We sell camera drones to hobby pilots and small survey crews, who fly far out by live video and mend their own aircraft.
We need a ten-inch long-range FPV quadcopter, delivered ready to fly but without its battery.

1. Volume: 2,000 a year. It is a middle-priced product: cost matters, but not ahead of flight.
2. Thrust: 26.5 N from each rotor at no more than 13,000 rpm, with 2,400 W of motor power in all, in short bursts.
3. Battery: the pilot's own six-cell lithium pack, 22.2 V, up to 1.2 kg, with an EC5 plug. The aircraft must carry it at 5 g.
4. Mass: 850 g without the battery.
5. Endurance: at least 20 minutes of hover in calm air on an 8 Ah pack.
6. Size: with propellers and antennas fitted, it goes into a case of 700 x 600 x 200 mm inside.
7. It must take standard hobby equipment:
   - circuit boards on 30.5 mm and 20 mm hole squares
   - motors on four M3 screws on a 19 mm circle
   - propellers with a 5 mm bore, held on an M5 thread
   - a 19 mm camera with M2 side screws
   - a 1.3 GHz video transmitter with an SMA antenna
   - a 915 MHz receiver with a 132 mm dipole.
8. The pilot sets the camera anywhere from level to 35° up, and it stays there.
9. Use is outdoors in dry weather, with landings on bare ground or short grass.
10. The motors stop on a radio switch and on loss of signal.
11. After a crash, the owner can change one arm, propeller or motor rotor with hand tools and a soldering iron.
12. We have a general machine shop with milling, turning, grinding, sheet metal, moulding, printing and finishing, and suppliers for castings, extrusions, electronics and motor parts. We neither stock nor cut carbon-fibre laminate.

---

**What the rotors must deliver**

My parts and a 1.2 kg battery come to about 2.24 kg, or 22 N. Each rotor hovers at 5.5 N. A ten-inch disc has 0.0507 m², so the ideal power is 5.5^1.5 / √(2 × 1.2 × 0.0507) = 37 W. At 55% overall efficiency that is 67 W a rotor, or 12 A from the battery.

At 26.5 N the same sum gives 391 W. With blades two thirds efficient, the shaft needs 587 W, which is 0.43 N m at 13,000 rpm. Four rotors then lift 106 N, 4.8 times the weight, which agrees with the 5 g battery case of 59 N.

**A wide stance instead of a square one**

The motors stand 346.7 mm apart across and 277 mm apart fore and aft. The discs clear each other by 23 mm along the sides, and the body lies in the wider gap.

A square of 277 mm would bring the discs within 11.5 mm of the centreline. The blades turn at the height of the top plate, whose tail is about 21 mm wide each side, so the rear ones would strike it. A square of 346.7 mm clears the body, but at 601 mm each way it no longer fits the case, and it makes each arm over 20 mm longer.

**Four arms that come off singly**

A one-piece frame would save screws, but one bent arm would scrap it. I use four identical arms, two of them flipped, clamped between a lower plate and a belly plate by two screws each.

Carbon laminate would be lighter and stiffer, but this shop doesn't cut it. A solid phenolic arm, 12 x 7 mm and 179 mm long, would lift 26.5 × 179³ / (3 × 10,000 × 343) = 15 mm at full thrust. I choose 7 mm 7075-T6 aluminium, cut into a lattice whose two rails widen from 1.1 to 3 mm toward the root. At the last window the stress is 26.5 × 168 / (6 × 7² / 6) = 91 MPa, far below the yield of about 500 MPa and under the fatigue strength of about 160 MPa. I estimate that the tip lifts about 4.4 mm. With some 150 g on its end the arm rings near 30 Hz, which the rotors pass at 1,800 rpm, well below their hover speed of about 5,900 rpm.

Phenolic side braces, 2 mm thick, tie front and rear motors together. They share two motor screws at each end, so the arms need no lugs.

**A body as tall as its boards**

Eight 30 mm standoffs separate the decks. The tips of the board screws reach 27 mm above the lower deck, so 25 mm standoffs would foul them.

The battery rides on a rubber pad on the 2 mm top plate, which is 7075-T6 like the lower plate. The belly plate is softer 6061-T6, because knurled M3 press nuts must bite into it. The camera plates and the chin and tail guards carry neither thrust nor battery, so they are phenolic laminate.

**A motor with its magnets outside**

An inner rotor in the same 37 mm envelope would have about half the gap radius, and would need roughly four times the magnetic shear. I put fourteen magnets in a steel ring around a bought wound stator, 31 mm across and 15 mm long. The air gap is 0.33 mm.

| For each rotor | Needed | Given |
|---|---|---|
| Torque at full thrust | 0.43 N m | 0.49 N m peak, 0.33 N m rated |
| Voltage at 13,000 rpm | 13,000 / 900 + 46 A × 0.055 Ω = 17 V | 22.2 V, throttle held to 76% |

Full thrust is therefore a burst rating. The flight controller's settings allow 140 A for ten seconds and 60 A after that.

Two 685 bearings sit in the motor base. The propeller nut clamps hub and bell against a collar on the shaft, so the clamping force stays out of the balls. Torque enters the propeller through a serrated seat. Thrust passes from the shaft's foot screw through a washer and an O-ring to the lower bearing. The O-ring also preloads the pair, at the price of a little rise under load.

**Propellers**

Three blades of 127 mm pitch are moulded in PA6-GF30, with one mould for each sense of rotation. Each 5.5 g blade pulls on its root with 0.0055 × 0.054 × 1,361² = 550 N, about 12 MPa over some 45 mm². A spin test must show that the root stands the bending as well.

**Current and heat**

The speed controller has four bridges of 0.7 milliohm switches. A finned heat sink is bonded over its upper switches, between the board screws. I estimate a loss of 17 W at rated torque and a rise of 38 K in the air stream of flight.

An 8 AWG pair runs from the EC5 plug through two tight eyes in the tail mount, then past ties on the middle standoffs to the speed controller. Three 16 AWG leads lie along each arm under a bonded ASA cover. There is no fuse, because a blown one would drop the aircraft.

**Nose and tail**

The camera hangs between two tabbed plates on M2 screws with wave washers. It meets the top plate at 11.4° down and 79.4° up.

A moulded TPU tail mount slips over the rear standoffs. It holds the SMA socket, the receiver dipole and the battery leads, and it flexes in a knock.

**Making 2,000 a year**

Plates, arms and braces are routed from sheet, since outlines change without tooling. Their inside corners are rounded to suit the cutters. Standoffs and motor parts are turned. Volume pays for moulds only for the propellers and the tail mount. Stators, magnets, bearings, camera, transmitter, receiver and antennas are bought.

**Assembly and mending**

1. The board screws go into the lower plate, then the arms, belly plate, guards and standoffs.
2. Finished motors and braces follow.
3. The speed controller comes next, with its heat sink, then the capacitor, receiver, transmitter and tail mount.
4. The flight controller and camera go in before the top plate closes the body.
5. The propellers go on last.

To change an arm, the owner lifts the top plate, unsolders three leads, cuts their two ties, and takes off the side brace, the motor and the belly plate with its eight screws. The belly plate must come off because the speed controller's edge overlaps the heads of the arm screws and stops them lifting out. The leads draw out of the old arm's cover and into the new one's. Spare arms are sold with the cover already bonded on, so the owner has no gluing to do. The cover lies on top, and two of the arms are flipped, so there are two kinds of spare: one fits front right and rear left, the other front left and rear right. One M3 screw under the motor frees its rotor, once the side brace that covers it is off.

**Check against the brief**

| Target | Verdict |
|---|---|
| 26.5 N at 13,000 rpm; 2,400 W | To be tested. Peak torque gives 4 × 0.49 × 1,361 = 2,670 W at the shafts |
| 1.2 kg battery at 5 g | Met: 59 N set 10 mm ahead of the middle of the top plate's 82 mm span gives 59 × 51 / 82 × 26 / (16 × 2² / 6) = 89 MPa at its narrowest section. Even tripled at the openings' corners, that is little over half the yield |
| 850 g | Missed: about 966 g of pieces and 77 g of wire, an estimate to be weighed |
| 20 minutes of hover | To be tested: 80% of 8 Ah at 12 A gives 32 minutes |
| Case | Met: 601 x 531 x about 167 mm, in 700 x 600 x 200 mm |
| Standard equipment | Met: holes on 30.5 and 20 mm squares, four M3 on a 19 mm circle, a 5 mm shaft with M5 thread, a 19 mm camera bay with M2 screws, an SMA socket and clips for the 132 mm dipole |
| Camera 0 to 35° | Range met; its grip is to be tested |
| Outdoors, short grass | To be tested. It lands on four screw tips, with the blades 40 mm up |
| Motors stop | To be tested with the firmware |
| Repair | Met: the spare arm comes with its wire cover bonded on |
| Cost | Not costed: parts and labour must still be priced at 2,000 a year |

The weak spots are these:
- The aluminium frame costs mass.
- The controller needs moving air, so full load on the bench takes a fan, and its temperature must be measured on the first boards.
- Fast flight takes about 36 A, which empties 8 Ah in 13 minutes.
- The rotor's rise on its O-ring at full thrust is to be measured.
- The front discs enter the picture about 30° to each side. I have yet to ask the buyer whether the camera should move forward.
- The receiver dipole runs under the rear discs, with over 20 mm between.

Before release, I must ask the buyer to choose between a mass of about 1,043 g and lighter motors that give less than 26.5 N each. The model still has the heavier motors. The frame can't save the missing 193 g even in carbon fibre, because its arms, lower plate and top plate weigh too little.

design.py (build123d, millimetres) builds the pieces and their assembly, and ends with product, the parts list, where each made piece names the folder of its shop programs. Its other words: bodies: what moves as one, the first standing still; joins: how the copies of a body hold; joints: a tree, each at 0 in the pose drawn; holds_by: the pair that keeps a setting, or hand, or load; stops: copies that meet at the end of a range; order: each copy with the way it comes from, and how far; show: about six seconds of the product at work; yearly: how many are made in a year; spec: the ratings, loads, sizes and flows of such a product; drives: what moves each axis; tools: tool points with their payload; balances: it walks, flies, swims or balances; harnesses: wires and cables with their ends, holds and runs, cut to length; tolerances: datums, sizes and fits that matter, by piece. Part 1 of 2:

FILE: design.py
"""Ten-inch long-range FPV quadcopter, as delivered without its battery. +x is its left, +y aft; the origin lies under the board stack."""
import math

from build123d import *


SIDES = (1, -1)
CORNERS = [(-1, -1), (-1, 1), (1, 1), (1, -1)]
ROTORS = ["front right", "rear right", "rear left", "front left"]
SENSES = [1, -1, 1, -1]  # 1: anticlockwise from above
OUTPUTS = [2, 1, 3, 4]  # each rotor's motor output in the standard Quad X order: rear right, front right, rear left, front left
BLADE_ANGLES = [87, 34, 27, 90]
ON_FLOOR = (Align.CENTER, Align.CENTER, Align.MIN)

# Fasteners
M2_HOLE, M3_HOLE = 2.2, 3.2
NUT_H, WASHER_T = 2.4, 0.5
PRESS_NUT_HOLE, PRESS_NUT_D, PRESS_NUT_H, PRESS_NUT_SHANK = 4.2, 5.6, 1.5, 1.5  # the standard M3 broaching nut

STRONG_PLATE, NUT_PLATE = "aluminium 7075-T6", "aluminium 6061-T6"  # 70 GPa; the softer one takes the broaching nuts
LIGHT_PLATE = "phenolic laminate"

# Layers of the frame
BELLY_T, ARM_T, LOWER_T, TOP_T, BRACE_T, CHIN_T, TAIL_T, CHEEK_T, PAD_T = 3, 7, 3, 2, 2, 2.5, 1.5, 2.5, 2
POST_D, POST_H, POST_THREAD, POST_DRILLED = 6, 30, 6, 8
BELLY_Z = 3
ARM_Z = BELLY_Z + BELLY_T
LOWER_Z = ARM_Z + ARM_T
DECK_Z = LOWER_Z + LOWER_T
TOP_Z = DECK_Z + POST_H
PAD_Z = TOP_Z + TOP_T

# Plan of the frame
MOTOR_X, MOTOR_Y, ARM_ANGLE, ARM_W = 173.36, 138.5, 34.2, 12
FRONT_POST, MID_POST, REAR_POST = (15.7, -85.5), (20, 41), (16, 105)
ROOT_SCREW = (18.6, 27)
STACK, SMALL_STACK, VTX_Y = 30.5, 20, 72  # the standard 30.5 and 20 mm board squares
STACK_ACCESS, SMALL_ACCESS = 6, 4  # key holes in the belly plate
MOTOR_PCD, SMALL_PCD, SHAFT_HOLE = 19, 16, 7.25  # the standard motor seat, four M3
BRACE_W, BRACE_EYE = 9, 10
TAB_PLAY, RELIEF_R = 0.1, 0.85
LOWER_TABS, TOP_TABS = [(-94, -88), (-74, -68)], [(-79, -68)]
DIAMOND_W, DIAMOND_L, DIAMOND_PITCH, DIAMOND_X, DIAMOND_R = 11, 20, 30, 8.5, 1.5
LONG_DIAMOND_Y, LONG_DIAMOND_W, LONG_DIAMOND_L = 60, 14, 26
LEAD_HOLE_Y, LEAD_HOLE_D, TIE_SLOT_X, TIE_SLOT = 92, 7.9, 6.5, (4.2, 2.1)

# Left halves of the outlines, nose to tail: x, y, corner radius
LOWER_HALF = [(6, -97.5, 4), (11, -100, 3), (21.5, -86, 6), (16.4, -79, 3), (18, -50, 4), (25, -44, 4), (24.5, -27, 4), (20, -19, 3), (20, -12.4, 2), (17, -9.5, 2),
              (17, 9.5, 2), (20, 12.4, 2), (20, 19, 3), (24.5, 27, 4), (25, 44, 4), (19, 49, 3), (19, 60, 3), (14.5, 65, 3), (14.5, 79, 3), (19, 84, 3), (19, 91, 3),
              (17, 96, 4), (22, 104, 5), (18, 111, 4), (9, 110, 3), (5, 108, 3)]
TOP_HALF = [(5, -87, 8), (12, -96, 3), (21.5, -86, 6), (16.5, -78, 4), (15.5, -55, 10), (25.5, -41, 6), (19, -29, 10), (19, 29, 10), (25.5, 41, 6), (17.5, 53, 10),
            (15.5, 94, 8), (22, 104, 5), (17, 112, 4), (11, 109, 2), (9, 100, 4)]
BELLY_QUARTER = [(17, 9.5, 2), (20.5, 12.4, 2), (20.5, 19, 3), (24.5, 25, 4), (25, 46, 5), (13, 46, 4), (7, 41, 4)]
PAD_HALF = [(17, -49, 14), (17, 46, 20), (14.5, 76, 8)]
CHIN_HALF = [(6, -99.5, 4), (11, -102, 3), (21.5, -86, 6), (16, -78, 3), (3, -83.5, 4)]
CHIN_WINDOW = [(1.2, -95, 1.2), (6, -95, 2), (8.5, -86, 1.2), (1.2, -87, 1.2)]
TAIL_HALF = [(4, 102, 4), (17, 98, 3), (22, 104, 4), (18, 111, 4), (9, 110, 3), (5, 108, 3)]
# Left halves of the lower plate's windows, and of the pockets in the belly plate's top and the top plate's underside
NOSE_WINDOW = [(6.8, -89, 3), (6.8, -65, 2), (9, -62, 2), (9, -45, 3)]
WAIST_WINDOW = [(12.5, 6.5, 2), (6.5, 6.5, 2.5), (6.5, 13.5, 2.2), (11, 13.5, 2), (11, 25, 3), (5, 31, 3)]
TAIL_WINDOW = [(11, 49, 3), (11, 59, 1.8), (7, 59, 2), (7, 65, 1.6), (10.5, 65, 1.6), (10.5, 79, 1.6), (7, 79, 1.6), (7, 85, 2), (11, 85, 1.8), (11, 95, 3)]
BELLY_POCKET = [(14.5, 7, 3), (13, 10.5, 2), (10.5, 13, 2), (10.5, 26, 3), (4.5, 32, 3)]
TOP_POCKETS = [[(7, -79, 2), (7, -66, 2)], [(13, -64, 2), (13, -45, 2)], [(14, 45, 2), (13, 85, 2)]]
SKIN = 0.8
# The arm's motor pad, along and across the arm from the motor's axis; its root, in the plan of the frame
ARM_PAD = [(-15, ARM_W / 2, 8), (-7.5, 13, 3), (-1, 9.8, 4), (6.5, 13.2, 3), (12.3, 8.2, 4), (20, 5.8, 15)]
ARM_TIP = (28.5, 0, 3)
ARM_WINDOW = [(8.5, 0, 1.6), (13.3, 4.2, 1.6), (23.5, 0, 1.6), (13.3, -4.2, 1.6)]
ARM_ROOT = [(17, 47, 4), (9, 41, 4), (0.1, 41, 0.5), (0.1, 33, 0.5), (5.3, 33, 3), (18.5, 20.5, 4.5)]
ARM_FLANKS = (-171, -181)  # where the straight outer and inner flanks leave the root
TRUSS_SPAN, TRUSS_RAILS, TRUSS_BAYS, TRUSS_RIB, ROOT_WINDOW = (10.5, 168), (1.1, 3), 11, 0.9, (-191, 4.5, 8)  # under the leads; the rails widen toward the root
COVER_L, COVER_W, COVER_H, COVER_WALL, COVER_START = 112, 11.6, 4.4, 0.9, 24
TIE_PLACES = (154, 166)

# Camera and its plates: y, z, corner radius
CAMERA_Y, CAMERA_Z, CAMERA_TILT, CAMERA_RANGE = -92, 34.5, 30, (-11.4, 79.4)  # it is flown at 0 to 35 degrees; case and lens meet the top plate at the ends
CAMERA_W, CAMERA_FRONT, CAMERA_BACK, LENS_D, LENS_REACH, CAMERA_THREAD = 19, 3, 11, 14, 12, 4  # the standard 19 mm micro camera, one M2 brass insert at each side
CHEEK = [(-95.5, DECK_Z, 0.5), (-101, 32, 6), (-93, TOP_Z, 1), (-62, TOP_Z, 2), (-47, 29, 4), (-47, DECK_Z, 0.5)]
CHEEK_SLOT_L, CHEEK_SLOT_ANGLE, CHEEK_SLOT_STEP = 5.6, -30, 5.3

# Motor, size 3115; heights are from its foot
BELL_D, SEAT_D, SEAT_Z, MOTOR_H = 37.1, 12, 30, 46.5
BASE_D, BASE_FOOT_D, BASE_H, BASE_RIM = 36, 27, 4, 2
BASE_WINDOW, LEAD_NOTCH = (11.8, 16, 9), (11.5, 10)  # radii and rib between windows; where the notch starts, and its width
STATOR_D, STATOR_BORE, STATOR_Z, STATOR_H, STATOR_STOP_D = 31, 14, 6.8, 15, 15
SLOTS, TOOTH_W, YOKE_D, SHOE_T, SLOT_MOUTH, END_TURN = 12, 2.2, 17.4, 1, 1.8, 2.2
LEAD_OUT, LEAD_D = 19.5, 2.9
BEARING_D, BEARING_RING_D, BEARING_H, BEARING_STEP_D = 11, 6.9, 5, 9.8  # 685 bearings
BEARING_ZS = (1.5, 17)
TUBE_TOP = BEARING_ZS[1] + BEARING_H
RING_Z, RING_H, RING_BORE, RING_EDGE = 6, 17.5, 34.1, 0.2
POLES, MAGNET_T, MAGNET_W = 14, 1.2, 5.4  # 1.1 T in the air gap and 1.7 T in the ring
COMB_H, COMB_SLOT = 2, MAGNET_W + 0.05  # the bell's teeth space the magnets, which stop on the slots' floors
BELL_ROOM_D, BELL_ROOF, BELL_BORE = 31.8, 25, 6
BELL_EDGE, BELL_CROWN, SPOKES, BELL_WINDOW = 26, 29, 6, (7.5, 15.7, 2.4)
SERRATIONS, SERRATION_DEPTH = 12, 0.3
SHAFT_D, SHAFT_THREAD, SHAFT_FOOT, COLLAR_D, COLLAR_NOSE_D = 5, 10, 0.75, 8, 6.6  # the standard M5 propeller shaft
SHAFT_TAPPED, SHAFT_DRILLED = 6.5, 8.5
PRESS, BEARING_SLIP, GLUE_GAP, LEAD_IN = 0.03, 0.01, 0.02, 0.3

# Propeller, 10 x 5 with three blades. Rows: radius, chord, thickness, leading edge ahead of the blade's axis and above the hub's foot
PROP_PITCH, BLADES, HUB_D, HUB_H, HUB_DRAFT = 127, 3, 13.6, 9, 0.6
BLADE_ROWS = [(4.4, 10.6, 7.2, 4.7, 5.8), (6.8, 10.6, 5.9, 4.6, 5.8), (9.5, 11.7, 5, 4.9, 6.3), (14, 14.6, 4.3, 5.8, 7.4),  # the root flares into the hub, and lies low so that the blade's pull offsets its lift
              (24, 20, 3.2, 8, 8.2), (36, 23.5, 2.5, 9.8, 8.2), (50, 24.5, 2.3, 10.6, 7.9), (64, 23.5, 2.1, 10.6, 7.2),
              (78, 21.5, 1.9, 9.8, 6.5), (92, 18.5, 1.7, 8.4, 5.8), (104, 15.5, 1.5, 6.8, 5.2), (114, 12.5, 1.3, 5.2, 4.7), (121, 10, 1.1, 3.8, 4.3), (127, 6, 1, 1.8, 3.9)]
HUB_ANGLE, HUB_TWIST, ROOT_ANGLE, ROOT_WASHOUT, CAMBER, EDGE_LAND = 20, 0.9, 36, 0.25, 0.035, 0.7
HUB_POCKETS, HUB_POCKET_D, HUB_POCKET_H = 6, 2, 6

# Boards and radio
BOARD_T, BOARD_HOLE, GROMMET_D, GROMMET_LIP = 1.6, 4, 6, 3
GROMMET_H = BOARD_T + 2 * GROMMET_LIP
ESC_W, ESC_L, ESC_TAB_W, ESC_TAB_END, FC_W = 48, 51, 27, 31, 37
STACK_Z = DECK_Z + NUT_H
ESC_Z = STACK_Z + GROMMET_LIP
STACK_PITCH = GROMMET_H + NUT_H
FC_Z = ESC_Z + STACK_PITCH
PHASE_X, PHASE_PITCH, INLET_PAD = 22.1, 5.8, (8.8, 27.5)  # solder pads
FET_X, FET_SIZE = 16.9, (6.2, 5.2, 1.1)  # the upper rows of MOSFETs
SINK_W, SINK_L, SINK_H, SINK_BASE, SINK_FINS, SINK_FIN_T, BOND_W, BOND_H = 38, 20, 4.2, 1.2, 11, 1, 9, 1.3
CAP_D, CAP_L, CAP_Y, CAP_LEG, CAP_LEG_D, CAP_HOLE, CAP_TAPE = 12.5, 20, 32, (2.5, 29), 0.6, 0.9, (8, 16, 2)
VTX_W, VTX_H, VTX_SOCKET, VTX_COAX_Z = 36.5, 12, (-4, -14), 7.5
RX_SIZE, RX_Y, RX_TAPE_T = (18, 11, 3), 101, 1
PLUG_AT, PLUG_LEAN, PLUG_W, PLUG_T, PLUG_L, PLUG_CAP, PLUG_PITCH = (0, 134, 98), 11, 21, 10, 34, 11, 10  # EC5, in a sleeve
PLUG_PIN_D, BATTERY_LEAD_D = 5, 6.2

VOLTS, RPM_PER_VOLT, CIRCUIT_OHMS, RATED_TORQUE, PEAK_TORQUE = 22.2, 900, 0.055, 0.33, 0.49
RPM, THRUST, BATTERY_KG, LOAD_FACTOR = 13000, 26.5, 1.2, 5  # a rotor's speed and newtons at its peak torque
MOTOR_AMPS, MOTOR_PEAK_AMPS = (round(torque * RPM_PER_VOLT * math.pi / 30) for torque in (RATED_TORQUE, PEAK_TORQUE))  # in the winding
# Limits set in the flight controller: the share of the battery's voltage that gives RPM, and the battery's current
THROTTLE_LIMIT = round((RPM / RPM_PER_VOLT + MOTOR_PEAK_AMPS * CIRCUIT_OHMS) / VOLTS, 2)
LASTING_AMPS, BURST_AMPS, BURST_SECONDS, SENSE_MV_PER_AMP = 60, 140, 10, 12.5
# Pin orders of the signal leads
STACK_LEAD = ["VBAT", "GND", "DSHOT1", "DSHOT2", "DSHOT3", "DSHOT4", "CURRENT", "GND"]
CAMERA_LEAD = ["+5V", "GND", "CAMERA"]
VTX_LEAD = ["VBAT", "GND", "VIDEO", "VTX_CONTROL", "GND"]
RX_LEAD = ["+5V", "GND", "RX1", "TX1"]

# Tail mount, from the middle between the rear standoffs' feet
SLEEVE_D, MOUNT_WALL, MOUNT_DRAFT, SHUT_DRAFT = 9.8, 2.2, 0.6, 3
WEDGE_W, WEDGE_FRONT, WEDGE_BACK, WEDGE_H = 17.5, 8, 25, 27
SMA_SEAT, SMA_D, SMA_HOLE, SMA_AF, SMA_OUT, SMA_GRIP = (14, 22.5), 6.35, 6.5, 8, 9, 5  # SMA bulkhead, 1/4-36
SMA_TAIL, SMA_POCKET = 10, 2.2  # the socket's hexagon lies in a pocket of its own size
EYE_AT, EYE_D, BRIDGE_SIZE, BRIDGE_SPAN, BRIDGE_END = (5.5, 24.5), BATTERY_LEAD_D - 0.2, (10, 4.5), (8.5, 13.5), 0.55  # closed eyes that squeeze the battery leads
MAST_ANGLE, MAST_L, MAST_D, PRONG_L, PRONG_D, PRONG_ANGLE, MAST_HUB_D = 42, 149, 3.6, 56, 3.2, 49, 11
DIPOLE_AT, DIPOLE_L, DIPOLE_D, DIPOLE_ROOT_D = (33, 4.2), 132, 2.6, 4
CLIP_SPAN, CLIP_W, CLIP_H, CLIP_MOUTH, WEB_H = (6.2, 17.2), 8, 7.4, 3.3, 20


def rounded(corners):
    """A face through corners (x, y, radius)."""
    if sum(a[0] * b[1] - b[0] * a[1] for a, b in zip(corners, corners[1:] + corners[:1])) < 0:
        corners = corners[::-1]
    face = Face(Wire.make_polygon([(x, y, 0) for x, y, _ in corners]))
    for x, y, radius in corners:
        face = face.fillet_2d(radius, [face.vertices().sort_by_distance((x, y, 0))[0]])
    return face


def symmetric(half):
    return rounded(half + [(-x, y, r) for x, y, r in reversed(half)])


def pair(x, y):
    return [(side * x, y) for side in SIDES]


def four(x, y, about=0):
    return [(u * x, about + v * y) for u, v in CORNERS]


def diamond(x, y, width, length):
    return rounded([(*corner, DIAMOND_R) for corner in ((x, y - length / 2), (x + width / 2, y), (x, y + length / 2), (x - width / 2, y))])


def both_ends(quarter):
    return symmetric([(x, -y, r) for x, y, r in reversed(quarter)] + quarter)


def sector(inner, outer, rib, count):
    """One of count windows between two radii, about +x, with ribs of even width between them."""
    half = math.pi / count
    apex = rib / 2 / math.sin(half)
    with BuildSketch(mode=Mode.PRIVATE) as window:
        Circle(outer)
        Circle(inner, mode=Mode.SUBTRACT)
        Polygon((apex, 0), (apex + outer, -outer * math.tan(half)), (apex + outer, outer * math.tan(half)), align=None, mode=Mode.INTERSECT)
        fillet([v for v in window.vertices() if abs(v.Y) > 0.01], 1.6)
    return window.sketch


def spot(place, *point):
    return [round(v, 3) for v in (place * Pos(*point)).position]


def heading(place, *way):
    return [round(v, 5) for v in (place * Pos(*way)).position - place.position]


POSTS = pair(*FRONT_POST) + four(*MID_POST) + pair(*REAR_POST)
STACK_HOLES, VTX_HOLES = four(STACK / 2, STACK / 2), four(STACK / 2, STACK / 2, VTX_Y)
OPENINGS = [(x, y, DIAMOND_W, DIAMOND_L) for x, y in [(0, k * DIAMOND_PITCH) for k in (-1, 0, 1)] + four(DIAMOND_X, DIAMOND_PITCH / 2)] + [(0, LONG_DIAMOND_Y, LONG_DIAMOND_W, LONG_DIAMOND_L)]
CHEEK_X = (CAMERA_W + CHEEK_T) / 2
MOTORS = [Pos(u * MOTOR_X, v * MOTOR_Y, LOWER_Z) * Rot(0, 0, v * (ARM_ANGLE if u > 0 else 180 - ARM_ANGLE)) for u, v in CORNERS]
SPUN = [Pos(motor.position) * Rot(0, 0, angle) for motor, angle in zip(MOTORS, BLADE_ANGLES)]
CAMERA = Pos(0, CAMERA_Y, CAMERA_Z) * Rot(-CAMERA_TILT, 0, 0)
MOUNT = Pos(0, REAR_POST[1], DECK_Z)
SMA_PLANE = Plane(Pos(0, *SMA_SEAT) * Rot(MAST_ANGLE - 90, 0, 0))
BRIDGE = Pos(0, 0, EYE_AT[1]) * Rot(MAST_ANGLE - 90, 0, 0)
SMA = MOUNT * SMA_PLANE.location
DIPOLE = MOUNT * Pos(0, *DIPOLE_AT)
PLUG = Pos(*PLUG_AT) * Rot(-PLUG_LEAN, 0, 0)
VTX = Pos(0, VTX_Y, STACK_Z)
RX = Pos(0, RX_Y, DECK_Z + RX_TAPE_T)


def on_arm(x, y):
    """A point of the frame's plan, seen from the rear left motor along its arm."""
    return tuple(spot(MOTORS[2].inverse(), x, y, LOWER_Z)[:2])


def tab_slots(tabs):
    """Slots for the camera plates' tabs, with their corners relieved."""
    width = CHEEK_T + 2 * TAB_PLAY
    with BuildSketch(mode=Mode.PRIVATE) as slots:
        for start, end in tabs:
            length = end - start + 2 * TAB_PLAY
            with Locations(*pair(CHEEK_X, (start + end) / 2)):
                Rectangle(width, length)
                with GridLocations(width - RELIEF_R, length - RELIEF_R, 2, 2):
                    Circle(RELIEF_R)
    return slots.sketch


# ---- Frame

def truss_window(bay):
    """Between the arm's two rails, and ribs that lean 45 degrees one way and the other."""
    (start, end), (thin, thick) = TRUSS_SPAN, TRUSS_RAILS
    corners = []
    for rib, way in ((bay, 1), (bay + 1, -1)):
        share, lean = rib / TRUSS_BAYS, (-1) ** rib * (0 < rib < TRUSS_BAYS)
        place, half = start + share * (end - start) + way * TRUSS_RIB / math.sqrt(2), ARM_W / 2 - thin - share * (thick - thin)
        corners += [(-place - side * lean * half, side * half, 1.6) for side in (way, -way)]
    return rounded(corners)


def make_arm():
    flanks = [(u, side * ARM_W / 2, 3) for u, side in zip(ARM_FLANKS, SIDES)]
    root = [(*on_arm(x, y), r) for x, y, r in ARM_ROOT]
    with BuildPart() as arm:
        with BuildSketch():
            add(rounded([ARM_TIP, *reversed(ARM_PAD), flanks[0], *root, flanks[1], *[(u, -v, r) for u, v, r in ARM_PAD]]))
            add(rounded(ARM_WINDOW), mode=Mode.SUBTRACT)
            add([truss_window(bay) for bay in range(TRUSS_BAYS)], mode=Mode.SUBTRACT)
            with Locations(ROOT_WINDOW[:2]):
                Circle(ROOT_WINDOW[2] / 2, mode=Mode.SUBTRACT)
            Circle(SHAFT_HOLE / 2, mode=Mode.SUBTRACT)
            with PolarLocations((MOTOR_PCD + SMALL_PCD) / 4, 4, 45):
                SlotCenterToCenter((MOTOR_PCD - SMALL_PCD) / 2, M3_HOLE, mode=Mode.SUBTRACT)
            with Locations(on_arm(*MID_POST), on_arm(*ROOT_SCREW)):
                Circle(M3_HOLE / 2, mode=Mode.SUBTRACT)
        extrude(amount=ARM_T / 2, both=True)
    return arm.part


def make_lower_plate():
    slots = tab_slots(LOWER_TABS)
    with BuildPart() as plate:
        with BuildSketch():
            add(symmetric(LOWER_HALF))
            with Locations(*POSTS, *four(*ROOT_SCREW), *STACK_HOLES, *VTX_HOLES, *four(SMALL_STACK / 2, SMALL_STACK / 2)):
                Circle(M3_HOLE / 2, mode=Mode.SUBTRACT)
            with Locations(*four(SMALL_STACK / 2, SMALL_STACK / 2, VTX_Y)):
                Circle(M2_HOLE / 2, mode=Mode.SUBTRACT)
            add([symmetric(NOSE_WINDOW), both_ends(WAIST_WINDOW), symmetric(TAIL_WINDOW)], mode=Mode.SUBTRACT)
            add(slots, mode=Mode.SUBTRACT)
        extrude(amount=LOWER_T)
    return plate.part


def make_belly_plate():
    with BuildPart() as plate:
        with BuildSketch():
            add(both_ends(BELLY_QUARTER))
            for holes, d in ((four(*MID_POST), M3_HOLE), (four(*ROOT_SCREW), PRESS_NUT_HOLE), (STACK_HOLES, STACK_ACCESS), (four(SMALL_STACK / 2, SMALL_STACK / 2), SMALL_ACCESS)):
                with Locations(*holes):
                    Circle(d / 2, mode=Mode.SUBTRACT)
        extrude(amount=BELLY_T)
        with BuildSketch(Plane.XY.offset(SKIN)):  # the small key holes drain it
            add(both_ends(BELLY_POCKET))
        extrude(amount=BELLY_T, mode=Mode.SUBTRACT)
    return plate.part


def make_top_plate():
    slots = tab_slots(TOP_TABS)
    with BuildPart() as plate:
        with BuildSketch():
            add(symmetric(TOP_HALF))
            add([diamond(*opening) for opening in OPENINGS], mode=Mode.SUBTRACT)
            add(slots, mode=Mode.SUBTRACT)
            with Locations(*POSTS):
                Circle(M3_HOLE / 2, mode=Mode.SUBTRACT)
            with Locations((0, LEAD_HOLE_Y)):
                Circle(LEAD_HOLE_D / 2, mode=Mode.SUBTRACT)
            with Locations(*pair(TIE_SLOT_X, LEAD_HOLE_Y)):
                SlotOverall(*TIE_SLOT, rotation=90, mode=Mode.SUBTRACT)
        extrude(amount=TOP_T)
        with BuildSketch():
            add([symmetric(half) for half in TOP_POCKETS])
        extrude(amount=TOP_T - SKIN, mode=Mode.SUBTRACT)
    return plate.part


def make_side_brace():
    """Each end lies under a motor, on the two screws nearest its own line."""
    across, along = spot(Rot(0, 0, ARM_ANGLE + 45), MOTOR_PCD / 2, 0, 0)[:2]
    edge, eye = BRACE_W / 2, BRACE_EYE / 2
    end = [(edge, MOTOR_Y - along, 20), (across + eye + 0.5, MOTOR_Y + along + eye, 3.8), (across - eye + 0.5, MOTOR_Y + along + eye, 3.8),
           (-across - eye, MOTOR_Y - along, 10), (-edge, MOTOR_Y - 3 * along, 20)]
    with BuildPart() as brace:
        with BuildSketch():
            add(rounded(end + [(x, -y, r) for x, y, r in reversed(end)]))
            with Locations(*[(k * across, side * (MOTOR_Y + k * along)) for k in SIDES for side in SIDES]):
                Circle(M3_HOLE / 2, mode=Mode.SUBTRACT)
        extrude(amount=BRACE_T)
    return brace.part


def make_camera_plate():
    """Drawn flat, about the round hole in which the camera pivots. The slots take a camera higher or lower."""
    tabs = [(*tab, DECK_Z, -LOWER_T) for tab in LOWER_TABS] + [(*tab, TOP_Z, TOP_T) for tab in TOP_TABS]
    with BuildPart() as plate:
        with BuildSketch():
            add(rounded([(y - CAMERA_Y, z - CAMERA_Z, r) for y, z, r in CHEEK]))
            for start, end, root, rise in tabs:
                with Locations(((start + end) / 2 - CAMERA_Y, root - CAMERA_Z)):
                    Rectangle(end - start, 2 * (abs(rise) - TAB_PLAY))
                    with Locations(*pair((end - start + RELIEF_R) / 2, math.copysign(RELIEF_R / 2, rise))):
                        Circle(RELIEF_R, mode=Mode.SUBTRACT)
            with Locations(Rot(0, 0, CHEEK_SLOT_ANGLE)), Locations((0, -CHEEK_SLOT_STEP), (0, CHEEK_SLOT_STEP)):
                SlotOverall(CHEEK_SLOT_L, M2_HOLE, mode=Mode.SUBTRACT)
            Circle(M2_HOLE / 2, mode=Mode.SUBTRACT)
        extrude(amount=CHEEK_T / 2, both=True)
    return plate.part


def make_chin_plate():
    """About the front standoffs."""
    with BuildPart() as plate:
        with BuildSketch(Pos(0, -FRONT_POST[1])):
            add(symmetric(CHIN_HALF))
            add([rounded([(side * x, y, r) for x, y, r in CHIN_WINDOW]) for side in SIDES], mode=Mode.SUBTRACT)
            with Locations(*pair(*FRONT_POST)):
                Circle(M3_HOLE / 2, mode=Mode.SUBTRACT)
        extrude(amount=CHIN_T)
    return plate.part


def make_tail_plate():
    """About the rear standoffs."""
    with BuildPart() as plate:
        with BuildSketch(Pos(0, -REAR_POST[1])):
            add(symmetric(TAIL_HALF))
            with Locations(*pair(*REAR_POST)):
                Circle(M3_HOLE / 2, mode=Mode.SUBTRACT)
        extrude(amount=TAIL_T)
    return plate.part


def tapped_m3(thread, drilled):
    """The room of a blind M3 hole that goes up from z = 0."""
    core = 2.5 / 2
    with BuildPart(mode=Mode.PRIVATE) as room:
        with BuildSketch(Plane.XZ):
            Polygon((0, 0), (1.5, 0), (1.5, thread), (core, thread), (core, drilled), (0, drilled + core / math.tan(math.radians(59))), align=None)
        revolve(axis=Axis.Z)
    return room.part


def make_standoff():
    hole = tapped_m3(POST_THREAD, POST_DRILLED)
    with BuildPart() as post:
        Cylinder(POST_D / 2, POST_H, align=ON_FLOOR)
        chamfer(post.edges().filter_by(GeomType.CIRCLE), LEAD_IN)
        with Locations(Pos(0, 0, 0), Pos(0, 0, POST_H) * Rot(180, 0, 0)):
            add(hole, mode=Mode.SUBTRACT)
    return post.part


def make_battery_pad():
    with BuildPart() as pad:
        with BuildSketch():
            add(symmetric(PAD_HALF))
            add([diamond(*opening) for opening in OPENINGS], mode=Mode.SUBTRACT)
        extrude(amount=PAD_T)
    return pad.part


def make_wire_cover():
    """A channel, open toward the arm."""
    with BuildPart() as cover:
        with BuildSketch(Plane.YZ) as section:
            Rectangle(COVER_W, COVER_H, align=(Align.CENTER, Align.MIN))
            fillet(section.vertices().group_by(Axis.Y)[-1], 1.8)
            RectangleRounded(COVER_W - 2 * COVER_WALL, 2 * (COVER_H - COVER_WALL), 0.8, mode=Mode.SUBTRACT)
        extrude(amount=COVER_L)
    return cover.part


def mount_wedge():
    """The outside of the hood whose sloping deck carries the antenna socket."""
    with BuildPart(mode=Mode.PRIVATE) as wedge:
        with BuildSketch(Pos(0, (WEDGE_FRONT + WEDGE_BACK) / 2)):
            Rectangle(WEDGE_W, WEDGE_BACK - WEDGE_FRONT)
        extrude(amount=WEDGE_H, taper=SHUT_DRAFT)
        split(bisect_by=SMA_PLANE, keep=Keep.BOTTOM)
    return wedge.part


def mount_rooms():
    """The hood's inside, open at both ends and below, the pocket that keys the antenna socket, and the bores for the standoffs."""
    wedge = mount_wedge()
    with BuildPart(mode=Mode.PRIVATE) as rooms:
        with BuildSketch():
            Rectangle(WEDGE_W - 2 * MOUNT_WALL, 4 * WEDGE_BACK)
        extrude(amount=WEDGE_H, taper=SHUT_DRAFT)
        split(bisect_by=SMA_PLANE.offset(-MOUNT_WALL - SMA_POCKET), keep=Keep.BOTTOM)
        with BuildSketch(SMA_PLANE.offset(-MOUNT_WALL)):
            RegularPolygon(SMA_AF / 2, 6, major_radius=False, rotation=30)
        extrude(amount=-SMA_POCKET)
        add(wedge, mode=Mode.INTERSECT)
        with Locations(*pair(REAR_POST[0], 0)):
            Cone(POST_D / 2 + POST_H * math.tan(math.radians(MOUNT_DRAFT)), POST_D / 2, POST_H, align=ON_FLOOR)
    return rooms.part


def snap_slot(d, mouth):
    """A round seat under a flared mouth."""
    with BuildSketch(mode=Mode.PRIVATE) as slot:
        Circle(d / 2)
        Polygon((mouth / 2, 1), (mouth / 2 + 0.9, 4), (-mouth / 2 - 0.9, 4), (-mouth / 2, 1), align=None)
    return slot.sketch


def bridge_sections():
    """Corners of the sloping bar that carries the eyes, from sleeve to sleeve; it narrows into both."""
    width, thick = BRIDGE_SIZE
    stations = sorted((side * x, size) for side in SIDES for x, size in zip(BRIDGE_SPAN, (1, BRIDGE_END)))
    return [[(BRIDGE * Pos(x, u * size * width / 2, v * size * thick / 2)).position for u, v in CORNERS] for x, size in stations]


def make_tail_mount():
    wedge, rooms, dipole_slot = mount_wedge(), mount_rooms(), snap_slot(DIPOLE_ROOT_D, CLIP_MOUTH)
    post_x, cheek_x = REAR_POST[0], (WEDGE_W - MOUNT_WALL) / 2
    with BuildPart() as mount:
        with BuildSketch(Pos(post_x, 0)):
            Circle(SLEEVE_D / 2)
        extrude(amount=POST_H, taper=MOUNT_DRAFT)
        for start, end, height in (((post_x, 0), (cheek_x - 1, WEDGE_FRONT + 3), WEB_H), ((post_x - 0.5, 0), (post_x - 0.5, DIPOLE_AT[0]), CLIP_H - 1),
                                   ((cheek_x + 0.5, WEDGE_BACK - 3), (cheek_x + 0.5, DIPOLE_AT[0]), CLIP_H - 1)):
            with BuildSketch():
                SlotCenterPoint((Vector(start) + Vector(end)) / 2, end, MOUNT_WALL)
            extrude(amount=height, taper=MOUNT_DRAFT)
        with BuildSketch(Pos(sum(CLIP_SPAN) / 2, DIPOLE_AT[0])):
            RectangleRounded(CLIP_SPAN[1] - CLIP_SPAN[0], CLIP_W, 0.5)
        extrude(amount=CLIP_H, taper=1)
        mirror(about=Plane.YZ)
        loft([Face(Wire.make_polygon(corners)) for corners in bridge_sections()], ruled=True)
        with BuildSketch(BRIDGE):
            with Locations(*pair(EYE_AT[0], 0)):
                Circle(EYE_D / 2)
        extrude(amount=BRIDGE_SIZE[1], both=True, mode=Mode.SUBTRACT)
        add(wedge)
        add(rooms, mode=Mode.SUBTRACT)
        with BuildSketch(SMA_PLANE):
            Circle(SMA_HOLE / 2)
        extrude(amount=-MOUNT_WALL, mode=Mode.SUBTRACT)
        with BuildSketch(Plane.YZ):
            with Locations(DIPOLE_AT):
                add(dipole_slot)
        extrude(amount=2 * post_x, both=True, mode=Mode.SUBTRACT)
    return mount.part


# ---- Motor. Turned profiles are (radius, height)

TUBE_R, BORE_R = (STATOR_BORE - GLUE_GAP) / 2, (BEARING_D + GLUE_GAP) / 2
BASE_OUTSIDE = [(BASE_FOOT_D / 2, 0), (BASE_D / 2, BASE_H - BASE_RIM), (BASE_D / 2, BASE_H), (STATOR_STOP_D / 2, BASE_H), (STATOR_STOP_D / 2, STATOR_Z), (TUBE_R, STATOR_Z),
                (TUBE_R, TUBE_TOP - LEAD_IN), (TUBE_R - LEAD_IN, TUBE_TOP)]
BASE_INSIDE = [(BORE_R + LEAD_IN, TUBE_TOP), (BORE_R, TUBE_TOP - LEAD_IN), (BORE_R, BEARING_ZS[1]), (BEARING_STEP_D / 2, BEARING_ZS[1]),
               (BEARING_STEP_D / 2, BEARING_ZS[0] + BEARING_H), (BORE_R, BEARING_ZS[0] + BEARING_H), (BORE_R, LEAD_IN), (BORE_R + LEAD_IN, 0)]
RING_TOP, SPIGOT_R = RING_Z + RING_H, (RING_BORE + 2 * PRESS) / 2
BELL_FOOT = STATOR_Z + STATOR_H - COMB_H
BELL_OUTSIDE = [(SPIGOT_R - LEAD_IN, BELL_FOOT), (SPIGOT_R, BELL_FOOT + LEAD_IN), (SPIGOT_R, RING_TOP), (BELL_D / 2, RING_TOP), (BELL_D / 2, BELL_EDGE), (BELL_D / 2 - 1, BELL_EDGE + 1),
                (SEAT_D / 2, BELL_CROWN), (SEAT_D / 2, SEAT_Z)]
BELL_INSIDE = [(BELL_BORE / 2, SEAT_Z), (BELL_BORE / 2, BELL_ROOF + LEAD_IN), (BELL_BORE / 2 + LEAD_IN, BELL_ROOF), (BELL_ROOM_D / 2, BELL_ROOF), (BELL_ROOM_D / 2, BELL_FOOT)]
SHAFT_R, HUB_SEAT_R, HUB_SEAT_TOP, COLLAR_Z = SHAFT_D / 2, (BELL_BORE + PRESS) / 2, SEAT_Z - 0.5, TUBE_TOP + 0.6
# The shaft slides through both bearings by hand, so that no fitting force crosses their balls, and the O-ring preloads the pair against the collar
JOURNAL_R = (SHAFT_D - BEARING_SLIP) / 2
SHAFT_OUTSIDE = [(SHAFT_R - LEAD_IN, SHAFT_FOOT), (JOURNAL_R, SHAFT_FOOT + LEAD_IN), (JOURNAL_R, TUBE_TOP),
                 (COLLAR_NOSE_D / 2, TUBE_TOP), (COLLAR_D / 2, COLLAR_Z), (COLLAR_D / 2, BELL_ROOF),
                 (HUB_SEAT_R, BELL_ROOF), (HUB_SEAT_R, HUB_SEAT_TOP - 0.5), (SHAFT_R, HUB_SEAT_TOP), (SHAFT_R, MOTOR_H - 0.6), (SHAFT_R - 0.6, MOTOR_H)]


def lead_notch():
    with BuildSketch(mode=Mode.PRIVATE) as notch:
        with Locations((-LEAD_NOTCH[0], 0)):
            RectangleRounded(BASE_D / 2 - LEAD_NOTCH[0] + 3, LEAD_NOTCH[1], 1.6, align=(Align.MAX, Align.CENTER))
    return notch.sketch


def make_motor_base():
    window, notch = sector(*BASE_WINDOW, 4), lead_notch()
    with BuildPart() as base:
        with BuildSketch(Plane.XZ):
            Polygon(*BASE_OUTSIDE, *BASE_INSIDE, align=None)
        revolve(axis=Axis.Z)
        with BuildSketch():
            with PolarLocations(0, 3, -90, 270):
                add(window)
            add(notch)
            with PolarLocations(MOTOR_PCD / 2, 4, 45):
                Circle(3 / 2)
        extrude(amount=BASE_H, mode=Mode.SUBTRACT)
    return base.part


def make_motor_bell():
    window = sector(*BELL_WINDOW, SPOKES)
    with BuildPart() as bell:
        with BuildSketch(Plane.XZ):
            Polygon(*BELL_OUTSIDE, *BELL_INSIDE, align=None)
        revolve(axis=Axis.Z)
        with BuildSketch(Plane.XY.offset(BELL_ROOF)):
            with PolarLocations(0, SPOKES):
                add(window)
        extrude(amount=SEAT_Z - BELL_ROOF, mode=Mode.SUBTRACT)
        with BuildSketch(Plane.XY.offset(BELL_FOOT)):
            with PolarLocations(RING_BORE / 2, POLES):
                Rectangle(4 * MAGNET_T, COMB_SLOT)
        extrude(amount=COMB_H, mode=Mode.SUBTRACT)
        for k in range(SERRATIONS // 2):  # the nut beds the propeller's hub into vees across the seat
            with BuildSketch(Plane.XZ.rotated((0, 0, k * 360 / SERRATIONS))):
                Polygon((0, SEAT_Z - SERRATION_DEPTH), (2 * SERRATION_DEPTH, SEAT_Z + SERRATION_DEPTH), (-2 * SERRATION_DEPTH, SEAT_Z + SERRATION_DEPTH), align=None)
            extrude(amount=SEAT_D, both=True, mode=Mode.SUBTRACT)
    return bell.part


def make_flux_ring():
    with BuildPart() as ring:
        Cylinder(BELL_D / 2, RING_H, align=ON_FLOOR)
        chamfer(ring.edges().filter_by(GeomType.CIRCLE), RING_EDGE)
        Hole(RING_BORE / 2)
    return ring.part


def make_motor_shaft():
    hole = tapped_m3(SHAFT_TAPPED, SHAFT_DRILLED)
    with BuildPart() as shaft:
        with BuildSketch(Plane.XZ):
            Polygon((0, SHAFT_FOOT), *SHAFT_OUTSIDE, (0, MOTOR_H), align=None)
        revolve(axis=Axis.Z)
        with Locations((0, 0, SHAFT_FOOT)):
            add(hole, mode=Mode.SUBTRACT)
    return shaft.part


def make_stator_core():
    with BuildPart() as core:
        with BuildSketch(Plane.XY.offset(STATOR_Z)):
            Circle(STATOR_D / 2)
            Circle(STATOR_D / 2 - SHOE_T, mode=Mode.SUBTRACT)
            with PolarLocations(STATOR_D / 2, SLOTS, 180 / SLOTS):
                Rectangle(4 * SHOE_T, SLOT_MOUTH, mode=Mode.SUBTRACT)
            with PolarLocations(0, SLOTS):
                Rectangle((STATOR_D - SHOE_T) / 2, TOOTH_W, align=(Align.MIN, Align.CENTER))
            Circle(YOKE_D / 2)
            Circle(STATOR_BORE / 2, mode=Mode.SUBTRACT)
        extrude(amount=STATOR_H)
    return core.part


def make_stator_winding():
    """Twelve coils, the ring of their joining wires, and the sleeved tails that leave through the base's notch."""
    with BuildPart() as coil:
        for radius, width in ((YOKE_D / 2 + 0.3, 4.5), (STATOR_D / 2 - SHOE_T - 0.5, 6.6)):
            with BuildSketch(Plane.YZ.offset(radius)):
                RectangleRounded(width, STATOR_H + 2 * END_TURN, 2)
        loft()
        Box(STATOR_D, TOOTH_W, STATOR_H, mode=Mode.SUBTRACT)
    with BuildPart() as winding:
        with Locations((0, 0, STATOR_Z + STATOR_H / 2)), PolarLocations(0, SLOTS):
            add(coil.part)
        with BuildSketch(Plane.XY.offset(BASE_H + 0.3)):
            Circle(LEAD_NOTCH[0] + 1.8)
            Circle(LEAD_NOTCH[0], mode=Mode.SUBTRACT)
        extrude(amount=1)
        with BuildSketch(Plane.YZ.offset(-LEAD_OUT)):
            with Locations((0, LEAD_D / 2 + 0.1)):
                SlotOverall(3 * LEAD_D + 0.4, LEAD_D)
        extrude(amount=LEAD_OUT - LEAD_NOTCH[0] - 0.6)
        with Locations((-LEAD_NOTCH[0] - 1.4, 0, LEAD_D / 2)):
            Box(1.2, 5, BASE_H - 0.5, align=ON_FLOOR)
    return winding.part


def make_magnet():
    back = RING_BORE / 2 - GLUE_GAP
    with BuildPart() as magnet:
        with BuildSketch():
            Circle(back)
            Circle(back - MAGNET_T, mode=Mode.SUBTRACT)
            Rectangle(RING_BORE, MAGNET_W, align=(Align.MIN, Align.CENTER), mode=Mode.INTERSECT)
        extrude(amount=STATOR_H)
    return magnet.part


def make_balancing_putty():
    """A dab inside the bell's rim. The balancing machine gives its size and place, for 0.2 g mm left over."""
    with BuildPart() as dab:
        with BuildSketch(Plane.XZ):
            with Locations((BELL_ROOM_D / 2, 0)):
                Rectangle(0.8, 2.4, align=(Align.MAX, Align.MAX))
        revolve(axis=Axis.Z, revolution_arc=25)
    return dab.part


# ---- Propellers

def blade_point(row, share, face, sense):
    """A point at that share of the chord, on the upper (1) or lower (-1) face or the mean line (0)."""
    radius, chord, thickness, ahead, height = row
    angle = min(math.atan(PROP_PITCH / (2 * math.pi * radius)), math.radians(ROOT_ANGLE - ROOT_WASHOUT * radius), math.radians(HUB_ANGLE + HUB_TWIST * radius))
    fullness = 2.6 * math.sqrt(abs(share)) * (1 - share)
    depth = EDGE_LAND + (thickness / math.cos(angle) - EDGE_LAND) * fullness
    mean = height - share * chord * math.sin(angle) + 4 * CAMBER * chord * share * (1 - share)
    return Vector(radius, sense * (ahead - share * chord * math.cos(angle)), mean + face * depth / 2)


def airfoil(row, sense):
    shares = [0, 0.08, 0.2, 0.4, 0.6, 0.8, 1]
    upper, lower = ([blade_point(row, share, face, sense) for share in shares] for face in SIDES)
    return Face(Wire([Edge.make_spline(upper, parameters=shares), Edge.make_line(upper[-1], lower[-1]), Edge.make_spline(lower, parameters=shares), Edge.make_line(lower[0], upper[0])]))


def propeller(sense):
    with BuildPart() as blade:
        loft([airfoil(row, sense) for row in BLADE_ROWS])
    with BuildPart() as prop:
        Cone(HUB_D / 2 - HUB_H * math.tan(math.radians(HUB_DRAFT)), HUB_D / 2, HUB_H, align=ON_FLOOR, rotation=(0, 0, 180 / BLADES))
        with PolarLocations(0, BLADES):
            add(blade.part)
        Hole(SHAFT_D / 2)
        with PolarLocations((HUB_D + SHAFT_D) / 4, HUB_POCKETS, 180 / HUB_POCKETS):
            Cone(HUB_POCKET_D / 2, HUB_POCKET_D / 2 - 0.15, HUB_POCKET_H, align=ON_FLOOR, mode=Mode.SUBTRACT)
    return prop.part


def make_propeller_ccw():
    return propeller(1)


def make_propeller_cw():
    return propeller(-1)


# ---- Boards

def make_speed_controller():
    with BuildPart() as board:
        with BuildSketch():
            add(symmetric([(ESC_W / 2, -ESC_L / 2, 3), (ESC_W / 2, ESC_L / 2, 3), (ESC_TAB_W / 2, ESC_L / 2, 1), (ESC_TAB_W / 2, ESC_TAB_END, 1)]))
            with Locations(*STACK_HOLES):
                Circle(BOARD_HOLE / 2, mode=Mode.SUBTRACT)
            with Locations(*pair(*CAP_LEG)):
                Circle(CAP_HOLE / 2, mode=Mode.SUBTRACT)
        extrude(amount=BOARD_T)
    return board.part


def make_heat_sink():
    """Its fins run fore and aft."""
    with BuildPart() as sink:
        with BuildSketch(Plane.XZ) as section:
            Rectangle(SINK_W, SINK_BASE, align=(Align.CENTER, Align.MIN))
            with GridLocations((SINK_W - SINK_FIN_T) / (SINK_FINS - 1), 0, SINK_FINS, 1):
                Rectangle(SINK_FIN_T, SINK_H, align=(Align.CENTER, Align.MIN))
            fillet(section.vertices(), 0.4)
        extrude(amount=SINK_L / 2, both=True)
    return sink.part


def make_thermal_bond():
    """A bead of adhesive, as the heat sink spreads it over a row of MOSFETs."""
    with BuildPart() as bond:
        Box(BOND_W, SINK_L, BOND_H, align=ON_FLOOR)
        with Locations(((BOND_W - FET_SIZE[0]) / 2, 0)), GridLocations(0, PHASE_PITCH, 1, 4):
            Box(*FET_SIZE, align=ON_FLOOR, mode=Mode.SUBTRACT)
    return bond.part


def make_flight_controller():
    with BuildPart() as board:
        with BuildSketch():
            RectangleRounded(FC_W, FC_W, 3)
            with Locations(*STACK_HOLES):
                Circle(BOARD_HOLE / 2, mode=Mode.SUBTRACT)
        extrude(amount=BOARD_T)
    return board.part


# ---- Bought units

def make_camera():
    """About its pivot, looking along -y."""
    with BuildPart() as camera:
        with BuildSketch(Plane.XZ.offset(-CAMERA_BACK)):
            RectangleRounded(CAMERA_W, CAMERA_W, 2)
        extrude(amount=CAMERA_BACK + CAMERA_FRONT)
        with BuildSketch():
            Polygon((0, -CAMERA_FRONT), (0, 0.4 - LENS_REACH), (2, 0.6 - LENS_REACH), (3.5, 1.2 - LENS_REACH), (5, -LENS_REACH), (LENS_D / 2 - 0.6, -LENS_REACH), (LENS_D / 2, 0.6 - LENS_REACH),
                    (LENS_D / 2, 5 - LENS_REACH), (6, 5 - LENS_REACH), (6, -CAMERA_FRONT - 2), (7.5, -CAMERA_FRONT - 2), (7.5, -CAMERA_FRONT), align=None)
        revolve(axis=Axis.Y)
        for side in SIDES:
            with BuildSketch(Plane.YZ.offset(side * CAMERA_W / 2)):
                Circle(2 / 2)
            extrude(amount=-side * CAMERA_THREAD, mode=Mode.SUBTRACT)
        with Locations((0, CAMERA_BACK, 4)):
            Box(5.3, 6, 3.4, mode=Mode.SUBTRACT)  # PicoBlade socket
    return camera.part


def make_video_transmitter():
    with BuildPart() as unit:
        with BuildSketch():
            RectangleRounded(VTX_W, VTX_W, 3)
        extrude(amount=VTX_H)
        with BuildSketch(Plane.XY.offset(BOARD_T)):
            with Locations(*four(VTX_W / 2, VTX_W / 2)):
                RectangleRounded(15.5, 15.5, 4)
        extrude(amount=VTX_H, mode=Mode.SUBTRACT)
        with Locations((0, 9, VTX_H)), GridLocations(3, 0, 7, 1):
            Box(1.6, VTX_W, 5, mode=Mode.SUBTRACT)  # cooling fins
        with Locations(*[(side * VTX_W / 2, 0, VTX_H / 2) for side in SIDES]):
            Box(2, VTX_W, 4, mode=Mode.SUBTRACT)  # gap between shield and heat sink
        with Locations((*VTX_SOCKET, VTX_H)):
            Box(6.2, 3, 5.4, mode=Mode.SUBTRACT)  # JST SH socket
        with Locations(*STACK_HOLES):
            Hole(M3_HOLE / 2)
    return unit.part


def make_receiver():
    with BuildPart() as unit:
        Box(*RX_SIZE, align=ON_FLOOR)
        fillet(unit.edges().filter_by(Axis.X), 0.8)
    return unit.part


def make_tape(width, length, thickness):
    with BuildPart() as tape:
        Box(width, length, thickness, align=ON_FLOOR)
    return tape.part


def make_capacitor():
    """Lying along +y, its legs bent down into the speed controller."""
    reach, drop = CAP_Y - CAP_LEG[1], DECK_Z + CAP_TAPE[2] + CAP_D / 2 - ESC_Z + 0.5
    with BuildPart() as can:
        with BuildSketch(Plane.XZ):
            Circle(CAP_D / 2)
        extrude(amount=-CAP_L)
        fillet(can.edges().filter_by(GeomType.CIRCLE), 0.8)
        for x, _ in pair(*CAP_LEG):
            with BuildLine():
                FilletPolyline((x, 0, 0), (x, -reach, 0), (x, -reach, -drop), radius=0.7)
            with BuildSketch(Plane.XZ):
                with Locations((x, 0)):
                    Circle(CAP_LEG_D / 2)
            sweep()
    return can.part


def make_battery_plug():
    """EC5 with pins, and the sleeve over its solder cups."""
    with BuildPart() as plug:
        for z, width, thick in ((0, PLUG_W - 4, PLUG_T - 3), (PLUG_CAP, PLUG_W - 0.6, PLUG_T - 0.6)):
            with BuildSketch(Plane.XY.offset(z)):
                RectangleRounded(width, thick, 3)
        loft()
        with BuildSketch(Plane.XY.offset(PLUG_CAP)) as shroud:
            Rectangle(PLUG_W, PLUG_T)
            chamfer(shroud.vertices().group_by(Axis.X)[0], 2.5)
            fillet(shroud.vertices().group_by(Axis.X)[-1], 1.5)
        extrude(amount=PLUG_L - PLUG_CAP)
        with BuildSketch(Plane.XY.offset(PLUG_L)):
            add(shroud.sketch_local)
            offset(amount=-0.9)
        extrude(amount=-11, mode=Mode.SUBTRACT)
        with Locations(*[(side * PLUG_PITCH / 2, 0, PLUG_L - 11) for side in SIDES]):
            Cylinder(PLUG_PIN_D / 2, 10, align=ON_FLOOR)
    return plug.part


def hexagon(flats, height, bore):
    with BuildPart(mode=Mode.PRIVATE) as nut:
        with BuildSketch():
            RegularPolygon(flats / 2, 6, major_radius=False)
            Circle(bore / 2, mode=Mode.SUBTRACT)
        extrude(amount=height)
    return nut.part


def make_antenna_socket():
    with BuildPart() as socket:
        with BuildSketch(Plane.XY.offset(-MOUNT_WALL)):
            RegularPolygon(SMA_AF / 2, 6, major_radius=False, rotation=30)
        extrude(amount=-2)
        with Locations((0, 0, -MOUNT_WALL)):
            Cylinder(SMA_D / 2, MOUNT_WALL + SMA_OUT, align=ON_FLOOR)
        with Locations((0, 0, -SMA_TAIL)):
            Cylinder(3.5 / 2, SMA_TAIL, align=ON_FLOOR)
    return socket.part


def make_antenna_plug():
    with BuildPart() as plug:
        with BuildSketch():
            RegularPolygon(SMA_AF / 2, 6, major_radius=False)
        extrude(amount=8)
        Cylinder(3, 18, align=ON_FLOOR)
        Cylinder(SMA_D / 2, SMA_GRIP, align=ON_FLOOR, mode=Mode.SUBTRACT)
    return plug.part


def make_video_antenna():
    """A vee dipole on a stiff coaxial mast."""
    with BuildPart() as antenna:
        with BuildSketch(Plane.XZ):
            Polygon((0, 18), (2.8, 18), (2.8, 26), (MAST_D / 2, 32), (MAST_D / 2, MAST_L), (0, MAST_L), align=None)
        revolve(axis=Axis.Z)
        with Locations(*[Pos(0, 0, MAST_L) * Rot(0, side * PRONG_ANGLE, 0) * Pos(0, 0, 3) for side in SIDES]):
            Cylinder(PRONG_D / 2, PRONG_L - 3, align=ON_FLOOR)
        with BuildSketch(Plane.XY.offset(MAST_L)):
            RectangleRounded(MAST_HUB_D, 7.5, 1.8)
            split(bisect_by=Plane.YZ)
        revolve(axis=Axis((0, 0, MAST_L), (0, 1, 0)))
    return antenna.part


def make_receiver_antenna():
    tip = DIPOLE_L / 2
    with BuildPart() as dipole:
        with BuildSketch():
            Rectangle(DIPOLE_L, DIPOLE_D)
            Rectangle(2 * CLIP_SPAN[1] + 2, DIPOLE_ROOT_D)
            with Locations(*pair(tip - 2.5, 0)):
                RectangleRounded(5, 3.8, 0.5)
            split(bisect_by=Plane.XZ)
        revolve(axis=Axis.X)
        Box(2 * CLIP_SPAN[0] - 0.4, 6, 5)
    return dipole.part


def make_grommet():
    with BuildPart() as grommet:
        Cylinder(BOARD_HOLE / 2, GROMMET_H, align=ON_FLOOR)
        with Locations((0, 0, 0), (0, 0, GROMMET_H - GROMMET_LIP)):
            Cylinder(GROMMET_D / 2, GROMMET_LIP, align=ON_FLOOR)
        Hole(3.1 / 2)
    return grommet.part

# ---- Standard parts

def make_ring(bore, outside, height):
    with BuildPart() as ring:
        Cylinder(outside / 2, height, align=ON_FLOOR)
        Hole(bore / 2)
    return ring.part


def make_o_ring():
    with BuildPart() as ring:
        Torus((SHAFT_D + 1) / 2, 1 / 2)
    return ring.part


def make_button_screw(length):
    """ISO 7380, M3."""
    with BuildPart() as screw:
        with BuildSketch(Plane.XZ):
            with BuildLine():
                Polyline((1.2, 1.65), (0, 1.65), (0, -length), (1.5, -length), (1.5, 0), (2.85, 0), (2.85, 0.25))
                RadiusArc((2.85, 0.25), (1.2, 1.65), -3.2)
            make_face()
        revolve(axis=Axis.Z)
        with BuildSketch(Plane.XY.offset(0.6)):
            RegularPolygon(1, 6, major_radius=False)
        extrude(amount=2, mode=Mode.SUBTRACT)
    return screw.part


def make_camera_screw():
    """ISO 4762, M2 x 6."""
    with BuildPart() as screw:
        Cylinder(1.9, 2, align=ON_FLOOR)
        with Locations((0, 0, -6)):
            Cylinder(1, 6, align=ON_FLOOR)
        with BuildSketch(Plane.XY.offset(1)):
            RegularPolygon(0.75, 6, major_radius=False)
        extrude(amount=1, mode=Mode.SUBTRACT)
    return screw.part


def make_lock_nut():
    """ISO 10511, M3."""
    body = hexagon(5.5, NUT_H, 3)
    with BuildPart() as nut:
        add(body)
        Cylinder(2.5, 4, align=ON_FLOOR)
        Hole(3 / 2)
    return nut.part


def make_press_nut():
    with BuildPart() as nut:
        Cylinder(PRESS_NUT_D / 2, PRESS_NUT_H, align=ON_FLOOR)
        with Locations((0, 0, -PRESS_NUT_SHANK)):
            Cylinder(PRESS_NUT_HOLE / 2, PRESS_NUT_SHANK, align=ON_FLOOR)  # drawn at the root of its knurl, whose teeth cut in to 4.7
        Hole(3 / 2)
    return nut.part


def make_propeller_nut():
    """DIN 6926, M5."""
    body = hexagon(8, 5, SHAFT_D)
    with BuildPart() as nut:
        with BuildSketch(Plane.XZ):
            Polygon((SHAFT_R, 0), (5.9, 0), (5.9, 0.8), (3.9, 1.6), (3.9, 6.3), (3.2, 7), (SHAFT_R, 7), align=None)
        revolve(axis=Axis.Z)
        add(body)
    return nut.part


def motor_screws(turns, drop):
    """Places under the arms, by their angle from each arm toward the brace's line."""
    return [motor * Rot(0, 0, u * v * turn) * Pos(MOTOR_PCD / 2, 0, -drop) * Rot(180, 0, 0) for motor, (u, v) in zip(MOTORS, CORNERS) for turn in turns]


if __name__ == "__main__":
    UP = Rot(180, 0, 0)
    screw = {length: make_button_screw(length) for length in (6, 8, 10, 12, 16, 18, 30)}
    arm, brace, cheek, standoff, cover = make_arm(), make_side_brace(), make_camera_plate(), make_standoff(), make_wire_cover()
    base, bell, ring, shaft = make_motor_base(), make_motor_bell(), make_flux_ring(), make_motor_shaft()
    core, winding, magnet, putty = make_stator_core(), make_stator_winding(), make_magnet(), make_balancing_putty()
    outer, inner = make_ring(BEARING_RING_D + 0.2, BEARING_D, BEARING_H), make_ring(SHAFT_D, BEARING_RING_D, BEARING_H)
    washer, o_ring, prop_nut, ccw, cw = make_ring(M3_HOLE, 7, WASHER_T), make_o_ring(), make_propeller_nut(), make_propeller_ccw(), make_propeller_cw()
    nut, lock_nut, press_nut, grommet, camera_screw = hexagon(5.5, NUT_H, 3), make_lock_nut(), make_press_nut(), make_grommet(), make_camera_screw()
    wave_washer, bond = make_ring(M2_HOLE, 5, WASHER_T), make_thermal_bond()
    camera_seats = [CAMERA * Pos(side * (CAMERA_W / 2 + CHEEK_T), 0, 0) * Rot(0, side * 90, 0) for side in SIDES]
    assembly = Compound(children=[
        Pos(0, 0, LOWER_Z) * make_lower_plate(),  # Lower plate-1
        Pos(0, 0, BELLY_Z) * make_belly_plate(),  # Belly plate-1
        Pos(0, 0, TOP_Z) * make_top_plate(),  # Top plate-1
        Pos(0, FRONT_POST[1], LOWER_Z - CHIN_T) * make_chin_plate(),  # Chin plate-1
        Pos(0, REAR_POST[1], LOWER_Z - TAIL_T) * make_tail_plate(),  # Tail plate-1
        Pos(0, 0, PAD_Z) * make_battery_pad(),  # Battery pad-1
        *[motor * Pos(0, 0, -ARM_T / 2) * Rot(0 if u == v else 180, 0, 0) * arm for motor, (u, v) in zip(MOTORS, CORNERS)],  # Arm
        *[Rot(0, 0, turn) * Pos(MOTOR_X, 0, ARM_Z - BRACE_T) * brace for turn in (0, 180)],  # Side brace
        *[Pos(side * CHEEK_X, CAMERA_Y, CAMERA_Z) * Plane.YZ.location * cheek for side in SIDES],  # Camera plate
        *[Pos(x, y, DECK_Z) * standoff for x, y in POSTS],  # Standoff
        *[motor * Pos(-COVER_START - COVER_L, 0, 0) * cover for motor in MOTORS],  # Wire cover
        MOUNT * make_tail_mount(),  # Tail mount-1
        *[Pos(x, y, BELLY_Z) * UP * press_nut for x, y in four(*ROOT_SCREW)],  # Press nut
        *[Pos(x, y, DECK_Z) * screw[16] for x, y in four(*ROOT_SCREW)],  # Arm screw
        *[Pos(x, y, BELLY_Z) * UP * screw[18] for x, y in four(*MID_POST)],  # Belly screw
        *[Pos(x, y, LOWER_Z - CHIN_T) * UP * screw[10] for x, y in pair(*FRONT_POST)],  # Chin screw
        *[Pos(x, y, LOWER_Z - TAIL_T) * UP * screw[8] for x, y in pair(*REAR_POST)],  # Tail screw
        *[Pos(x, y, PAD_Z) * screw[6] for x, y in POSTS],  # Top screw
        *[motor * base for motor in MOTORS],  # Motor base
        *[motor * core for motor in MOTORS],  # Stator core
        *[motor * winding for motor in MOTORS],  # Stator winding
        *[motor * Pos(0, 0, z) * outer for motor in MOTORS for z in BEARING_ZS],  # Bearing outer ring
        *[rotor * Pos(0, 0, z) * inner for rotor in SPUN for z in BEARING_ZS],  # Bearing inner ring
        *[rotor * shaft for rotor in SPUN],  # Motor shaft
        *[rotor * bell for rotor in SPUN],  # Motor bell
        *[rotor * Pos(0, 0, RING_Z) * ring for rotor in SPUN],  # Flux ring
        *[rotor * Pos(0, 0, STATOR_Z) * Rot(0, 0, k * 360 / POLES) * magnet for rotor in SPUN for k in range(POLES)],  # Magnet
        *[rotor * Pos(0, 0, BELL_ROOF) * putty for rotor in SPUN],  # Balancing putty
        *[rotor * Pos(0, 0, (SHAFT_FOOT + BEARING_ZS[0]) / 2) * o_ring for rotor in SPUN],  # Preload O-ring
        *[rotor * Pos(0, 0, SHAFT_FOOT - WASHER_T) * washer for rotor in SPUN],  # Shaft washer
        *[rotor * Pos(0, 0, SHAFT_FOOT - WASHER_T) * UP * screw[6] for rotor in SPUN],  # Shaft screw, thread lock
        *[place * screw[10] for place in motor_screws((135, 315), ARM_T)],  # Motor screw, thread lock
        *[place * screw[12] for place in motor_screws((45, 225), ARM_T + BRACE_T)],  # Brace screw, thread lock
        *[rotor * Pos(0, 0, SEAT_Z) * ccw for rotor in SPUN[0::2]],  # Propeller CCW
        *[rotor * Pos(0, 0, SEAT_Z) * cw for rotor in SPUN[1::2]],  # Propeller CW
        *[rotor * Pos(0, 0, SEAT_Z + HUB_H) * prop_nut for rotor in SPUN],  # Propeller nut
        *[Pos(x, y, LOWER_Z) * UP * screw[30] for x, y in STACK_HOLES],  # Stack screw
        *[Pos(x, y, LOWER_Z) * UP * screw[12] for x, y in VTX_HOLES],  # Transmitter screw
        *[Pos(x, y, DECK_Z) * nut for x, y in STACK_HOLES + VTX_HOLES],  # Stack nut
        *[Pos(x, y, STACK_Z + GROMMET_H) * nut for x, y in STACK_HOLES],  # Stack nut
        *[Pos(x, y, STACK_Z + level * STACK_PITCH) * grommet for level in (0, 1) for x, y in STACK_HOLES],  # Grommet
        *[Pos(x, y, STACK_Z + rise) * lock_nut for holes, rise in ((STACK_HOLES, STACK_PITCH + GROMMET_H), (VTX_HOLES, BOARD_T)) for x, y in holes],  # Lock nut
        Pos(0, 0, ESC_Z) * make_speed_controller(),  # Speed controller-1
        *[Rot(0, 0, turn) * Pos(FET_X - (BOND_W - FET_SIZE[0]) / 2, 0, ESC_Z + BOARD_T) * bond for turn in (0, 180)],  # Thermal bond
        Pos(0, 0, ESC_Z + BOARD_T + BOND_H) * make_heat_sink(),  # Heat sink-1
        Pos(0, 0, FC_Z) * make_flight_controller(),  # Flight controller-1
        Pos(0, CAP_Y + CAP_L / 2, DECK_Z) * make_tape(*CAP_TAPE),  # Capacitor tape-1
        Pos(0, CAP_Y, DECK_Z + CAP_TAPE[2] + CAP_D / 2 - 0.3) * make_capacitor(),  # Capacitor-1
        VTX * make_video_transmitter(),  # Video transmitter-1
        Pos(0, RX_Y, DECK_Z) * make_tape(RX_SIZE[0] - 2, RX_SIZE[1] - 2, RX_TAPE_T),  # Receiver tape-1
        RX * make_receiver(),  # Receiver-1
        DIPOLE * make_receiver_antenna(),  # Receiver antenna-1
        SMA * make_antenna_socket(),  # Antenna socket-1
        SMA * hexagon(SMA_AF, 2, SMA_D),  # Antenna nut-1
        SMA * Pos(0, 0, SMA_OUT - SMA_GRIP) * make_antenna_plug(),  # Antenna plug-1
        SMA * Pos(0, 0, SMA_OUT - SMA_GRIP) * make_video_antenna(),  # Video antenna-1
        CAMERA * make_camera(),  # Camera-1
